**Kick-off: 6U wall-mount open rack**

Installers who fit small offices and shops need somewhere to put a switch or two, patch panels and a power strip where a cabinet is too big. We want a fixed, open 19-inch rack, six units high, that hangs on a wall.

**Volume and price.** 3,000 a year. It is a mid-priced product and installers compare prices, so cost matters, but not ahead of strength or earthing.

**Equipment**
- Rack face to EIA-310 / IEC 60297: hole columns 465.1 mm apart within 1.6 mm, at least 450 mm clear between the rails, and 9.5 mm square holes for cage nuts.
- Up to 20 kg in total, in any of the units, with no lasting bend.
- Bodies up to 240 mm deep behind their ears, plus 60 mm for plugs.
- Some switches blow sideways: at least 150 cm² of open area on each side.
- Places on both sides to fix cable bundles with ordinary 4.8 mm ties.

**Wall**
- 6 mm screws with heads up to 12 mm, in wall studs at 406.4 mm (16 inch) centres.
- No more than 540 mm wide, 300 mm high and 400 mm off the wall.
- Cables get hauled and people lean on racks. After 200 N sideways across the front, either way, the hole columns must still be within the standard.

**Earthing**
- Building earth leads end in ring terminals for M6.
- Every metal part of the frame within 0.1 ohm of the earth point.

**Delivery and fitting**
- Sent by parcel, taking no more than 15 litres.
- One installer puts the frame together with a screwdriver and hangs it alone. No more than 4 kg.

**Environment.** Indoors and dry, in black to match the equipment.

Materials, processes and suppliers are open.

The designer's answer:

## What the loads do

At the rails, 20 kg puts 200 N × 0.35 m = 70 N m on the wall joint. With the lower hanging screws as the pivot, 190 mm below the upper pair, each upper screw pulls 70 / 0.19 / 2 = 184 N. That is modest for a 6 mm screw in a wall stud.

The sideways 200 N is harder. The front must stay open: ties above and below the six units keep the rails' spacing, but let both rails sway together. Each side takes 100 N at the end of a 350 mm arm, across its thin direction. This load sets the sheet and the shape. It also pulls harder on the wall screws: 35 N m over the 17.2 mm from them to the wall flange's inner edge is 2 kN a panel, or about 510 N each if its four share evenly. So the side test must be done on real studs.

## A frame that fits in a parcel

| Layout | At the brief's limits | Result |
|---|---|---|
| One welded or folded frame | 488 × 350 × 272 mm = 46 litres | Fails the 15 litre parcel |
| Two loose side brackets | 6 mm screws in 7.5 mm holes let each side shift 0.75 mm, 1.5 mm together, before any drilling error | Uses up nearly all of the 1.6 mm on the hole columns |
| Two side panels tied at the wall by two cross members and at the front by two ties | Panels stack face to face in 77 mm, members and ties beside them: 477 × 288 × 77 mm = 10.6 litres | Chosen |

The cross members set the spacing at the wall and carry almost no equipment load. Each panel hangs on its own wall screws and carries its own half of the load.

## Getting the width out of the rack standard

The rails can turn inward or outward from the panels. Turned outward, the panel's inner face sits at the 450 mm opening, and a square hole starts 2.75 mm from it. A bend in 2 mm sheet with a 1 mm inside radius takes 3 mm, so the holes would run into the bend. Turned inward, the hole edge is 6.65 mm from the outer face and clear of it.

The rail is 18.5 mm wide. That leaves 2.25 mm of metal beyond each square hole and a 451 mm opening. Overall width comes to 488 mm.

Height is 272 mm over the panels: 268 mm between the top and bottom flanges, for 266.7 mm of equipment. The front ties make it 292 mm. Depth is 350 mm. The cross members stand 16 mm off the wall, so 334 mm is free behind the ears, 34 mm more than asked, for stiff cables.

## Keeping the sides from folding over

| Side panel | 100 N sideways at the rail | Result |
|---|---|---|
| Plain 2 mm plate, rail and wall flange only | Between the vents 176 mm of height is left: 100 × 309 / (176 × 2² / 6) = 263 MPa. Even unvented it sways 100 × 350³ / (3 × 210,000 × 181) = 38 mm | Yields |
| Flanged top and bottom, 1.5 mm sheet | About 260 MPa | Yields |
| Flanged top and bottom, 2 mm sheet | About 200 MPa at the rearmost flange holes | Chosen |

I take yield as 210 MPa. Plain DC01 is sure of only about 140 MPa, so the panels' sheet is ordered with 210 MPa certified. The flanged figures count only the metal left between the vents and holes.

The flanges help only if their force reaches the wall. The wall flange therefore has a lip folded forward at top and bottom. Each lip meets its long flange in a 45° mitre, welded from end to end. Without that weld the flange force would stop at the corner and leave the rear bend to carry the moment alone. The rail ends are welded to the long flanges too.

## One panel for left and right

The panel is symmetric about its mid-height, apart from one stamped unit line at the end of the rail. Turned through 180° it serves the other side, so the shop makes 6,000 of one part. Two features follow from this:
- The keyholes are double-ended: a 13 mm eye with a 7.5 mm slot both ways.
- One earth boss ends up low and the other high.

The wall holes sit 40.8 mm in from the outer face, which gives 406.4 mm across. A driver reaches them straight from the front, past the rail edges. Two 7.5 mm round holes per panel take screws that stop the rack being lifted off.

## Air and cables

Each web has 9 × 24 slots of 25 × 4 mm, 209 cm² in all. The metal between rows is 2.2 mm, just over one sheet thickness, which suits punching. Four lanced bridges at the corners of the field leave a 2.5 mm gap for ties. Each long flange also has 18 square holes for ties or cage nuts.

## A joint that squares, holds and earths

Each end of a cross member lies inside a lip and takes one M3 countersunk screw from outside. One screw alone would let the panel swing, so a tongue on the member enters a keyway in the wall flange.

The thread runs through 2 mm of sheet and a 0.5 mm extruded collar. It strips at about π × 3 × 2.5 mm² × 156 MPa = 3.7 kN. The screw breaks first, at 5.03 mm² × 420 MPa = 2.1 kN.

Powder insulates, so countersinks and threads stay bare, and a serrated washer bites under each head. A weld boss on each panel takes the earth lead under an M6 cross-recess screw, as a stud and nut would need a spanner. The boss's bare end seats the toothed washer. Sheet, boss, washer, a 1.5 mm ring terminal and the screw head come to 2 + 8 + 1.4 + 1.5 + 4.6 = 17.5 mm from the panel's outer face, behind the 18.5 mm rail, so they stay out of the opening.

## Keeping the rails apart

The cross members set the spacing only at the wall, and a slight lean of a panel closes the opening at the front. So one angle runs across above the units and one below, outside the long flanges. Each end has the same M3 joint, with the countersink in the tie and the tapped collar in the panel. The screws sit 22 mm behind the front, clear of the cage nuts.

The ties are 15 × 10 × 2 mm aluminium angle. A flat strip of 2 mm steel as wide would buckle at about 100 N; the angle holds about 680 N. In steel the two angles would weigh 0.34 kg and bring the frame to 4.0 kg. In aluminium they weigh 0.12 kg.

## Pieces and processes

At 6,000 of each sheet part a year I don't want a dedicated press tool. A laser would cut the 270 vents and square holes but couldn't form the bridges, countersinks and collars. A turret punch does both.

| Piece | Count | Material | Process, and what it asks |
|---|---|---|---|
| Side panel | 2 | DC01 with 210 MPa certified, 2 mm | Turret punch with tapped collars, press brake, four TIG corner welds, black powder. Reliefs where bends meet; one bend radius; a jig to hold the rail square |
| Cross member | 2 | DC01, 2 mm | Turret punch with tapped collars, one fold, black powder. Collars clear of the bend |
| Front tie | 2 | Aluminium 6082-T6 angle, 15 × 10 × 2 mm | Sawn, upright leg's corners rounded, drilled and countersunk, black powder. Screw span within 0.2 mm |
| Frame screw M3 × 8, DIN 965 | 8 | Zinc-plated steel | Bought |
| Serrated washer M3, DIN 6798 V | 8 | Zinc-plated spring steel | Bought |
| Earth boss 12 × 8, tapped M6 | 2 | S235 | Bought; TIG-welded round the foot before coating, end masked |
| Toothed washer M6 and screw M6 × 8, ISO 7045 | 2 each | Zinc-plated steel | Bought |

Square holes are punched 9.6 mm, so that 80 microns of powder a side leaves about 9.44 mm.

## Order of assembly

1. Punch, fold and weld the panels; weld the bosses on; mask and coat.
2. Fit a toothed washer and screw to each boss.
3. Push both cross members' tongues into the first panel's keyways and drive its two screws, each on its serrated washer.
4. Add the second panel in the same way.
5. Lay one front tie on the upper long flanges and drive its two screws, each on its serrated washer. Fit the other tie below in the same way.
6. Hang the frame on one upper wall screw and hold the other panel level. Drive the other three screws through the tops of their slots, tighten all four, add the locking screws and connect the earth leads.

## Check against the brief

- **Hole columns and opening:** 465.1 mm and 451 mm nominal. To be tested with a blank panel, on an uneven wall. After coating, the opening has 0.4 mm a side to spare, and without the front ties a panel leaning 0.07° would use that up. Across the 58 mm wall flange that is 0.07 mm, less than a coat of powder. With the ties, the spacing hangs on five sizes: the tie's screw span and, on each panel, the places of the tapped hole and the rail's edge. At 0.2 mm each they take √5 × 0.2 = 0.45 mm as a rule and 1.0 mm at the very worst, out of 0.8 mm for both sides. That worst case misses the 450 mm, so each rail must be made 0.2 mm narrower before release.
- **Square holes:** met, about 9.44 mm after coating.
- **20 kg, no lasting bend:** to be tested. I estimate about 150 MPa at the upper locking screws with 20 kg in the lowest units.
- **Equipment depth 300 mm:** met, 334 mm.
- **Side air 150 cm²:** met, about 200 cm² after coating.
- **Cable ties:** met; the bridges leave a gap of about 2.3 mm after coating.
- **Wall screws:** centres met, 406.4 mm. To be tested with 12 mm heads: the coated eye leaves them 0.4 mm a side for drilling error. Holes drilled by hand in studs stray further, and the coated slots give the shanks only 0.7 mm a side. So just one upper screw may go in before hanging; the others are driven through their slots with the frame in place.
- **Envelope:** met, 488 × 292 × 350 mm. The front ties take 10 mm each of the 14 mm free above and below the panels.
- **200 N sideways:** to be tested. At 250 N, the program's side load with a quarter in hand, I expect local yielding and about 0.5 mm of set, against 1.6 mm allowed.
- **Earth terminal:** met, M6. **0.1 ohm:** to be tested.
- **Parcel:** met if packing adds no more than 10 mm on every side: 497 × 308 × 97 mm = 14.8 litres.
- **4 kg:** not certain yet, about 3.8 kg before powder (two panels at 1.57 kg, two members at 0.25 kg, two front ties at 0.06 kg). Powder adds about 0.07 kg, and sheet 4% over its nominal thickness, which the ordinary tolerance allows, would use up the rest. The sheet must be ordered to a closer tolerance. To be weighed after coating.
- **One installer, one screwdriver:** met for the eight frame screws and the two earth screws, with a size 1 and a size 3 cross bit in one handle. Hanging it alone is to be tested.
- **Black:** met on the panels, cross members and front ties, powder coat. The fasteners are plated and the earthing contacts bare. The frame screws' heads show silver, so they must be ordered in black zinc or the buyer asked to allow them.
- **Indoors and dry:** met; powder or zinc covers all but the earthing contacts, and bare steel needs damp to rust.
- **Cost:** not costed. Quotes for the sheet parts, welding and coating are needed, to set against the price of similar racks.

Weak spots I accept, except the last:
- Under a hard side load the sheet yields first at the locking screws, the lip ends and the rearmost flange holes.
- Until it is hung, the frame can swing by an estimated 8 mm at the rail, and must be lifted by both panels.
- Both panels must be screwed to the wall, as the cross members can't carry one.
- Cage nuts must suit 2.16 mm of coated sheet.
- The rails are coated, so equipment is earthed through its own cord.
- A front tie bends for good at about 100 N pressed down on its middle, so it is no handle. As people lean on racks, this stays open: the angle needs a stronger section, within the 4 mm of height left above and below, or the buyer must say what downward push to allow for.

design.py (build123d, millimetres) builds the pieces and their assembly, and ends with product, the parts list, where each made piece names the folder of its shop programs. Its other words: joins: how the copies of a body hold; order: each copy with the way it comes from, and how far; stands: false if it is held, hung or bolted down; mounted: what a wall, door or bench holds; carries: the load of its use; yearly: how many are made in a year; spec: the ratings, loads, sizes and flows of such a product.

FILE: design.py
"""6U wall-mount open rack: two folded side panels, tied at the wall by two cross members and at the front by two angles."""

from math import radians, tan

from build123d import *


# Frame
WIDTH, DEPTH, HEIGHT = 488, 350, 272
RATED_KG = 20
SIDE_LOAD = 250  # newtons, across the two rails
T = 2  # sheet of panels and cross members
R = 1  # inside radius of every bend
BEND = R + T  # from a bend's outer corner to the flat
RELIEF = 0.5  # notches where bends meet reach this far past them
CORNER = BEND + RELIEF

# Rack face: EIA-310 / IEC 60297, 19 inch, square holes for cage nuts
U, UNITS = 44.45, 6
RAIL_SPAN = 465.1
HOLE_STEP = 15.875
SQUARE = 9.6  # the standard's 9.5, with room for the powder
NOTCH, NOTCH_R = 2, 1  # pointer on the middle hole of each unit
TICK_L, TICK_W, TICK_DEPTH = 3.5, 0.8, 0.2  # line at the end of each unit, stamped in
TICK_X = 6  # on the flat of the rail

# Side panel
FLANGE = 18.5  # rail, long flanges and lips
REAR = 58  # wall flange
LIP_R = 6
SEAM_W, SEAM_DEPTH = 0.5, 0.1  # mitres and rail ends are butt-welded from end to end; the mitres keep a faint line
FLANGE_UNITS, FLANGE_START = 6, 4 + U  # hole groups along each long flange, and where they begin, behind the front tie
VENT_L, VENT_W = 25, 4
VENT_PITCH, VENT_COUNT = (31, 6.2), (9, 24)  # columns, rows
BRIDGE_L, BRIDGE_W, BRIDGE_H = 30, 8, 4.5  # lanced loops; ties and straps pass through a gap of BRIDGE_H - T
BRIDGE_RISE = 170  # from the lower pair to the upper

# Wall face: 6 mm screws in wall studs at 16 inch centres
WALL_SPAN = 406.4
KEYHOLE_RISE, LOCK_HOLE_RISE = 190, 240
WALL_HOLE = 7.5
KEYHOLE_EYE, KEYHOLE_L = 13, 26.5  # double-ended, as the panel hangs either way up

# Cross member
CROSS_H, CROSS_D = 28.5, 16
CROSS_GAP = 1  # from the upright leg to each wall flange
CROSS_R, TAB_R = 5, 2
COLLAR_H = 0.5  # extruded and tapped: five threads with the sheet
TONGUE_W, TONGUE_R = 4.2, 0.5  # keys into the wall flange, so that the panel can't swing about its screws
TONGUE_PLAY = 0.25  # a side, before the powder
FOLD_ROOM = 0.4  # the lip's bend swells into the keyway from both sides, and its place scatters

# Front tie: aluminium angle across the long flanges, outside them
TIE_D, TIE_H, TIE_T = 15, 10, 2
TIE_Y = -328  # its screws, clear of the cage nuts behind the rail

# Frame joint: countersunk screw DIN 965 M3 x 8 on a serrated washer DIN 6798 V.
# Countersink and thread are bare metal, so each joint also bonds the cross member or front tie to its panel.
SCREW_EDGE = 6  # from the end of the lip, from the end of the cross member, and from the end and rear edge of the front tie
SCREW_Y = -10
SCREW_M, SCREW_PITCH, SCREW_L = 3, 0.5, 8
HEAD_D, HEAD_RIM = 5.6, 0.2
RECESS_D, RECESS_W = 3, 0.7
BOND_BORE, BOND_ROOT, BOND_D = 3.2, 4.4, 6  # the washer under the head
BOND_RISE, BOND_TEETH, BOND_SLIT = 0.3, 12, 0.2  # it lifts the head by BOND_RISE once its teeth are pressed flat
SINK_D, SINK_HOLE = HEAD_D + 2 * (HEAD_RIM + BOND_RISE), 4  # takes washer and head flush

# Earth point: round weld boss tapped M6, toothed washer DIN 6797 A, pan head screw ISO 7045 M6 x 8
EARTH_Y, EARTH_EDGE = -45, 25
EARTH_M, EARTH_PITCH, EARTH_L = 6, 1, 8
BOSS_D, BOSS_H = 12, 8  # the bare end seats the washer's teeth; with lug and screw head it stays behind the rail
WASHER_BORE, WASHER_ROOT, WASHER_D = 6.4, 8.5, 11
WASHER_H, TEETH, TOOTH_W = 1.4, 8, 2  # height over the twisted teeth
PAN_D, PAN_H = 12, 4.6
PAN_RECESS_D, PAN_RECESS_W, PAN_RECESS_H = 6.5, 1.5, 3

# Places on the side panel: x from the web's outer face, y from the wall, z from mid-height
RAIL_X = (WIDTH - RAIL_SPAN) / 2
WALL_X = (WIDTH - WALL_SPAN) / 2
SCREW_X = REAR - SCREW_EDGE
UNIT_Z = [(n - (UNITS - 1) / 2) * U for n in range(UNITS)]
UNIT_Y = [-DEPTH + FLANGE_START + (n + 0.5) * U for n in range(FLANGE_UNITS)]
TICK_Z = [z + U / 2 for z in UNIT_Z]
BRIDGE_SPAN = VENT_PITCH[0] * (VENT_COUNT[0] - 1)
BRIDGE_Y = [-(DEPTH + BRIDGE_SPAN) / 2, -(DEPTH - BRIDGE_SPAN) / 2]
FLANGE_END = -DEPTH + T
KEYWAY_W, KEYWAY_H = TONGUE_W + 2 * (TONGUE_PLAY + FOLD_ROOM), 2 * (T + TONGUE_PLAY) + FOLD_ROOM
EARTH_Z = EARTH_EDGE - HEIGHT / 2

# Lengths on the cross member
UPRIGHT_L = WIDTH - 2 * (REAR + CROSS_GAP)
SCREW_SPAN = WIDTH - 2 * SCREW_X
CROSS_L = SCREW_SPAN + 2 * SCREW_EDGE
TAB_W = 2 * (CROSS_D + SCREW_Y)

TIE_L = RAIL_SPAN + 2 * SCREW_EDGE

HEAD_CONE = (HEAD_D - SCREW_M) / 2
ON_BASE = (Align.CENTER, Align.CENTER, Align.MIN)


def angle_section(leg_x, leg_y):
    """Section through one bend, with its outer corner at the origin."""
    with BuildSketch() as section:
        Rectangle(leg_x, leg_y, align=Align.MIN)
        fillet(section.vertices().sort_by_distance((0, 0))[0], BEND)
        with BuildSketch(mode=Mode.SUBTRACT) as inside:
            with Locations((T, T)):
                Rectangle(leg_x, leg_y, align=Align.MIN)
            fillet(inside.vertices().sort_by_distance((0, 0))[0], R)
    return section.sketch


def pointer_hole():
    """Square hole with its pointer toward -x."""
    with BuildSketch() as hole:
        Rectangle(SQUARE, SQUARE)
        edge = -SQUARE / 2
        Polygon((edge, NOTCH), (edge - NOTCH, 0), (edge, -NOTCH), align=None)
        fillet(hole.vertices().sort_by(Axis.X)[0], NOTCH_R)
    return hole.sketch


def unit_holes():
    """The three holes of one rack unit, along y."""
    with BuildSketch() as holes:
        add(pointer_hole())
        with GridLocations(0, 2 * HOLE_STEP, 1, 2):
            Rectangle(SQUARE, SQUARE)
    return holes.sketch


def bridge():
    """Strap along y, pushed up toward +x between two ramps of 45 degrees."""
    foot, top = BRIDGE_L / 2, BRIDGE_L / 2 - BRIDGE_H
    skew = T / 2 * tan(radians(45 / 2))  # the ramps keep the sheet's thickness
    half = [(T + BRIDGE_H, top + skew), (T, foot + skew), (0, foot + skew), (0, foot - skew), (BRIDGE_H, top - skew)]
    with BuildPart() as strap:
        with BuildSketch():
            Polygon(*half, *[(x, -y) for x, y in reversed(half)], align=None)
        extrude(amount=BRIDGE_W / 2, both=True)
    return strap.part


def make_side_panel():
    """The left panel. Turned 180 degrees about y it is the right one."""
    top = HEIGHT / 2
    with BuildPart() as panel:
        # Web, wall flange and rail
        with BuildSketch():
            add(mirror(angle_section(REAR, DEPTH / 2), Plane.XZ, mode=Mode.PRIVATE))
            with Locations((0, -DEPTH)):
                add(angle_section(FLANGE, DEPTH / 2))
        extrude(amount=top - BEND, both=True)
        with Locations((CORNER, -DEPTH, 0)):
            Box(FLANGE - CORNER, T, HEIGHT, align=(Align.MIN, Align.MIN, Align.CENTER))

        # Long flange and lip at the bottom, mirrored to the top; welded to each other and to the rail
        with BuildPart(mode=Mode.PRIVATE) as rim:
            with BuildSketch(Plane.XZ.offset(CORNER)):
                add(angle_section(FLANGE, CORNER))
            extrude(amount=-FLANGE_END - CORNER)
            with BuildSketch(Plane((CORNER, 0, 0), x_dir=(0, -1, 0), z_dir=(-1, 0, 0))):
                add(angle_section(FLANGE, CORNER))
            extrude(amount=CORNER - REAR)
            fillet(rim.edges().filter_by(Axis.Z).group_by(Axis.X)[-1].sort_by(Axis.Y)[0], LIP_R)
            with BuildSketch():
                with Locations([(RAIL_X, y) for y in UNIT_Y]):
                    add(unit_holes())
            extrude(amount=T, mode=Mode.SUBTRACT)
            with BuildSketch():  # line of the mitre's weld
                with Locations((FLANGE / 2, -FLANGE / 2)):
                    Rectangle(2 * FLANGE, SEAM_W, rotation=-45)
            extrude(amount=SEAM_DEPTH, mode=Mode.SUBTRACT)
            with Locations(Plane((SCREW_X, SCREW_Y, 0), z_dir=(0, 0, -1))):
                CounterSinkHole(SINK_HOLE / 2, SINK_D / 2, T, counter_sink_angle=90)
            with Locations((RAIL_X, TIE_Y)):  # extruded collar for the front tie, tapped M3
                Cylinder((SCREW_M + T) / 2, T + COLLAR_H, align=ON_BASE)
                Hole(SCREW_M / 2)
        bottom_rim = Pos(0, 0, -top) * rim.part
        add(bottom_rim)
        mirror(bottom_rim, Plane.XY)

        # Bend reliefs at the four corners of the web
        with Locations([(0, y, z) for y in (0, -DEPTH) for z in (-top, top)]):
            Box(2 * CORNER, 2 * CORNER, 2 * CORNER, mode=Mode.SUBTRACT)

        # Keyways for the cross members' tongues, through the lips' bends
        with Locations([(SCREW_X, 0, z) for z in (-top, top)]):
            Box(KEYWAY_W, 2 * CORNER, 2 * KEYWAY_H, mode=Mode.SUBTRACT)

        # Rail holes and unit lines
        rail = Plane.XZ.offset(DEPTH)
        with BuildSketch(rail):
            with Locations([(RAIL_X, z) for z in UNIT_Z]):
                add(unit_holes())
        extrude(amount=-T, mode=Mode.SUBTRACT)
        with BuildSketch(rail):
            with Locations([(TICK_X, z) for z in TICK_Z]):
                Rectangle(TICK_L, TICK_W)
        extrude(amount=-TICK_DEPTH, mode=Mode.SUBTRACT)

        # Keyholes and locking holes
        with BuildSketch(Plane.XZ):
            with Locations((WALL_X, 0)):
                with GridLocations(0, KEYHOLE_RISE, 1, 2):
                    Circle(KEYHOLE_EYE / 2)
                    SlotOverall(KEYHOLE_L, WALL_HOLE, rotation=90)
                with GridLocations(0, LOCK_HOLE_RISE, 1, 2):
                    Circle(WALL_HOLE / 2)
        extrude(amount=T, mode=Mode.SUBTRACT)

        # Vents, and a tie bridge at each corner of their field
        web = Plane.YZ.shift_origin((0, -DEPTH / 2, 0))
        with BuildSketch(web):
            with GridLocations(*VENT_PITCH, *VENT_COUNT):
                SlotOverall(VENT_L, VENT_W)
            with GridLocations(BRIDGE_SPAN, BRIDGE_RISE, 2, 2):
                Rectangle(BRIDGE_L, BRIDGE_W)
        extrude(amount=T, mode=Mode.SUBTRACT)
        with Locations([(0, y, z) for y in BRIDGE_Y for z in (-BRIDGE_RISE / 2, BRIDGE_RISE / 2)]):
            add(bridge())
    return panel.part


def make_cross_member():
    """The lower member: flat leg on z = 0, upright leg against the wall at y = 0."""
    with BuildPart() as member:
        with BuildSketch(Plane((0, 0, 0), x_dir=(0, -1, 0), z_dir=(-1, 0, 0))):
            add(angle_section(CROSS_D, CROSS_H))
        extrude(amount=UPRIGHT_L / 2, both=True)
        fillet(member.edges().filter_by(Axis.Y).group_by(Axis.Z)[-1], CROSS_R)

        # The flat leg runs on as two tabs, clear of the panels' bends, each with a tongue toward the wall
        with BuildSketch():
            with Locations((0, SCREW_Y)):
                RectangleRounded(CROSS_L, TAB_W, TAB_R)
                with GridLocations(SCREW_SPAN, 0, 2, 1):
                    RectangleRounded(TONGUE_W, -SCREW_Y - TONGUE_PLAY, TONGUE_R, align=(Align.CENTER, Align.MIN))
        extrude(amount=T)

        # Extruded collars, tapped M3
        with Locations((-SCREW_SPAN / 2, SCREW_Y), (SCREW_SPAN / 2, SCREW_Y)):
            Cylinder((SCREW_M + T) / 2, T + COLLAR_H, align=ON_BASE)
            Hole(SCREW_M / 2)
    return member.part


def make_front_tie():
    """The upper tie: flat leg on z = 0, upright leg along its front at y = 0."""
    on_corner = (Align.CENTER, Align.MIN, Align.MIN)
    with BuildPart() as tie:
        Box(TIE_L, TIE_D, TIE_T, align=on_corner)
        Box(TIE_L, TIE_T, TIE_H, align=on_corner)
        fillet(tie.edges().filter_by(Axis.Y).group_by(Axis.Z)[-1], CROSS_R)
        with Locations([(x, TIE_D - SCREW_EDGE, TIE_T) for x in (-RAIL_SPAN / 2, RAIL_SPAN / 2)]):
            CounterSinkHole(SINK_HOLE / 2, SINK_D / 2, TIE_T, counter_sink_angle=90)
    return tie.part


def make_frame_screw():
    """Top of the head at z = 0, shank toward -z."""
    r, lead = SCREW_M / 2, 0.6 * SCREW_PITCH
    with BuildPart() as screw:
        with BuildSketch(Plane.XZ):
            Polygon((0, 0), (0, -SCREW_L), (r - lead, -SCREW_L), (r, lead - SCREW_L), (r, -HEAD_RIM - HEAD_CONE),
                    (HEAD_D / 2, -HEAD_RIM), (HEAD_D / 2, 0), align=None)
        revolve(axis=Axis.Z)
        for plane in (Plane.XZ, Plane.YZ):  # cross recess
            with BuildSketch(plane):
                Polygon((RECESS_D / 2, 0), (-RECESS_D / 2, 0), (-RECESS_W / 2, -RECESS_D / 2), (RECESS_W / 2, -RECESS_D / 2), align=None)
            extrude(amount=RECESS_W / 2, both=True, mode=Mode.SUBTRACT)
    return screw.part


def make_bonding_washer():
    """A serrated cone, as it lies in a countersink whose mouth is at z = 0."""
    seat = [(d / 2, (d - SINK_D) / 2) for d in (BOND_BORE, BOND_D)]
    with BuildPart() as washer:
        with BuildSketch(Plane.XZ):
            Polygon(*seat, *[(r, z + BOND_RISE) for r, z in reversed(seat)], align=None)
        revolve(axis=Axis.Z)
        with PolarLocations(BOND_ROOT / 2, BOND_TEETH):
            Box(BOND_D, BOND_SLIT, BOND_D, align=(Align.MIN, Align.CENTER, Align.CENTER), mode=Mode.SUBTRACT)
    return washer.part


def make_earth_boss():
    with BuildPart() as boss:
        Cylinder(BOSS_D / 2, BOSS_H, align=ON_BASE)
        Hole(EARTH_M / 2)
    return boss.part


def make_earth_washer():
    with BuildPart() as washer:
        with BuildSketch():
            Circle(WASHER_ROOT / 2)
            with PolarLocations(WASHER_D / 2, TEETH):
                Rectangle(WASHER_D / 2, TOOTH_W, align=(Align.MAX, Align.CENTER))
            Circle(WASHER_D / 2, mode=Mode.INTERSECT)
            Circle(WASHER_BORE / 2, mode=Mode.SUBTRACT)
        extrude(amount=WASHER_H)
    return washer.part


def make_earth_screw():
    """Underside of the head at z = 0, shank toward -z."""
    below = (Align.CENTER, Align.CENTER, Align.MAX)
    with BuildPart() as pan:
        Cylinder(PAN_D / 2, PAN_H, align=ON_BASE)
        fillet(pan.edges().group_by(Axis.Z)[-1], 0.4 * PAN_H)
        Cylinder(EARTH_M / 2, EARTH_L, align=below)
        chamfer(pan.edges().group_by(Axis.Z)[0], 0.6 * EARTH_PITCH)
        with Locations((0, 0, PAN_H)):  # cross recess
            Box(PAN_RECESS_D, PAN_RECESS_W, PAN_RECESS_H, align=below, mode=Mode.SUBTRACT)
            Box(PAN_RECESS_W, PAN_RECESS_D, PAN_RECESS_H, align=below, mode=Mode.SUBTRACT)
    return pan.part


if __name__ == "__main__":
    panel, member, screw = make_side_panel(), make_cross_member(), make_frame_screw()
    bond = make_bonding_washer()
    tie = make_front_tie()
    boss, washer, pan = make_earth_boss(), make_earth_washer(), make_earth_screw()

    # The right half and the upper member are the left half and the lower member, turned about the frame's middle
    middle = Pos(0, 0, TIE_H + HEIGHT / 2)  # the lower front tie starts at z = 0
    turned = middle * Rot(0, 180, 0)
    left, right = middle * Pos(-WIDTH / 2, 0, 0), turned * Pos(-WIDTH / 2, 0, 0)
    on_lips = Pos(0, 0, T - HEIGHT / 2)
    upper_lip = Pos(SCREW_X, SCREW_Y, HEIGHT / 2)
    lower_lip = Pos(SCREW_X, SCREW_Y, -HEIGHT / 2) * Rot(0, 180, 0)
    on_flanges = Pos(0, TIE_Y + SCREW_EDGE - TIE_D, HEIGHT / 2)
    upper_tie = Pos(RAIL_X, TIE_Y, HEIGHT / 2 + TIE_T)
    lower_tie = Pos(RAIL_X, TIE_Y, -HEIGHT / 2 - TIE_T) * Rot(0, 180, 0)
    sinks = [left * lower_lip, left * upper_lip, right * upper_lip, right * lower_lip,
             left * lower_tie, left * upper_tie, right * upper_tie, right * lower_tie]
    earth = Pos(T, EARTH_Y, EARTH_Z) * Rot(0, 90, 0)

    assembly = Compound(children=[
        left * panel,  # Side panel-1
        right * panel,  # Side panel-2
        middle * on_lips * member,  # Cross member-1
        turned * on_lips * member,  # Cross member-2
        middle * on_flanges * tie,  # Front tie-1
        turned * on_flanges * tie,  # Front tie-2
        *[sink * bond for sink in sinks],  # Bonding washer
        *[sink * screw for sink in sinks],  # Frame screw
        *[side * earth * boss for side in (left, right)],  # Earth boss
        *[side * earth * Pos(0, 0, BOSS_H) * washer for side in (left, right)],  # Earth washer
        *[side * earth * Pos(0, 0, BOSS_H + WASHER_H) * pan for side in (left, right)],  # Earth screw
    ])


def earthed_panel(n, inward):
    """Steps that fit one panel with its earth point."""
    parts = [f"Earth boss-{n}", f"Earth washer-{n}", f"Earth screw-{n}"]
    return [{"put": [f"Side panel-{n}"]}] + [{"put": [part], "from": [inward, 0, 0], "travel": REAR} for part in parts]


def frame_joint(n, outward):
    """Steps that screw one end of a cross member or front tie to its panel."""
    return [{"put": [f"{part}-{n}"], "from": [0, 0, outward], "travel": 10} for part in ("Bonding washer", "Frame screw")]


product = {
    "name": "6U wall-mount open rack",
    "yearly": 3000,
    "pieces": {
        "Side panel": {"folder": "side_panel", "material": "steel DC01, yield 210 MPa certified", "finish": "black paint",
                       "threads": [{"male": False, "d": SCREW_M, "pitch": SCREW_PITCH, "from": [RAIL_X, TIE_Y, end * HEIGHT / 2],
                                    "to": [RAIL_X, TIE_Y, end * (HEIGHT / 2 - T - COLLAR_H)]} for end in (-1, 1)]},
        "Cross member": {"folder": "cross_member", "material": "steel DC01", "finish": "black paint",
                         "threads": [{"male": False, "d": SCREW_M, "pitch": SCREW_PITCH, "from": [x, SCREW_Y, 0], "to": [x, SCREW_Y, T + COLLAR_H]}
                                     for x in (-SCREW_SPAN / 2, SCREW_SPAN / 2)]},
        "Front tie": {"folder": "front_tie", "material": "aluminium 6082-T6", "finish": "black paint"},
        "Frame screw": {"bought": "countersunk screw M3 x 8, DIN 965, cross recess, steel 4.8, zinc plated",
                        "material": "cold-heading steel C10C", "finish": "zinc steel", "grams": 0.5,
                        "threads": [{"male": True, "d": SCREW_M, "pitch": SCREW_PITCH, "from": [0, 0, -HEAD_RIM - HEAD_CONE], "to": [0, 0, -SCREW_L]}]},
        "Bonding washer": {"bought": "serrated countersunk lock washer M3, DIN 6798 V, zinc plated",
                           "material": "spring steel", "finish": "zinc steel", "grams": 0.04},
        "Earth boss": {"bought": "round weld boss 12 x 8, tapped M6 through, steel S235",
                       "material": "mild steel S235", "finish": "black paint", "grams": 5.7,
                       "threads": [{"male": False, "d": EARTH_M, "pitch": EARTH_PITCH, "from": [0, 0, 0], "to": [0, 0, BOSS_H]}]},
        "Earth washer": {"bought": "toothed lock washer M6, DIN 6797 A, zinc plated",
                         "material": "spring steel", "finish": "zinc steel", "grams": 0.3},
        "Earth screw": {"bought": "pan head screw M6 x 8, ISO 7045, cross recess, steel 4.8, zinc plated",
                        "material": "cold-heading steel C10C", "finish": "zinc steel", "grams": 4,
                        "threads": [{"male": True, "d": EARTH_M, "pitch": EARTH_PITCH, "from": [0, 0, 0], "to": [0, 0, -EARTH_L]}]},
    },
    # The bosses are TIG-welded round the foot before coating
    # Each panel's four corners are also welded, from end to end; a weld within one piece has no entry
    "joins": [["Earth boss-1", "Side panel-1", "weld"], ["Earth boss-2", "Side panel-2", "weld"]],

    "order": [
        *earthed_panel(1, 1),
        {"put": ["Cross member-1", "Cross member-2"], "path": [[0, -5, 0], [30, 0, 0]]},
        *frame_joint(1, -1), *frame_joint(2, 1),
        {"group": "right side", "steps": earthed_panel(2, -1)},
        {"put": ["@right side"], "path": [[0, 5, 0], [30, 0, 0]]},
        *frame_joint(3, -1), *frame_joint(4, 1),
        {"put": ["Front tie-1"], "from": [0, 0, 1], "travel": 20},
        *frame_joint(6, 1), *frame_joint(8, 1),
        {"put": ["Front tie-2"], "from": [0, 0, -1], "travel": 20},
        *frame_joint(5, -1), *frame_joint(7, -1),
    ],
    "stands": False,
    # Each panel hangs on its own four wall screws; the cross members only space the panels
    "mounted": ["Side panel-1", "Side panel-2"],
    "carries": [{"on": ["Side panel-1", "Side panel-2"], "newtons": 10 * RATED_KG}],
    "spec": {
        "size": [WIDTH, DEPTH, HEIGHT + 2 * TIE_H],
        "grams": 3800,
        "rated_kg": RATED_KG,
        # The wall face is four keyholes, KEYHOLE_RISE apart on each panel and WALL_SPAN across
        "mates": [["Side panel-1", "rack 19 posts"], ["Side panel-1", f"holes {KEYHOLE_RISE}"], ["Earth screw-1", f"M{EARTH_M}"]],
        # The rated load again, at its worst place, and the side load: half of each on each rail
        "loads": [{"on": f"Side panel-{n}", "newtons": newtons / 2, "way": way, "at": [x / 2, -DEPTH, TIE_H + HEIGHT / 2]}
                  for newtons, way in ((10 * RATED_KG, [0, 0, -1]), (SIDE_LOAD, [1, 0, 0]))
                  for n, x in ((1, -RAIL_SPAN), (2, RAIL_SPAN))],
    },
}
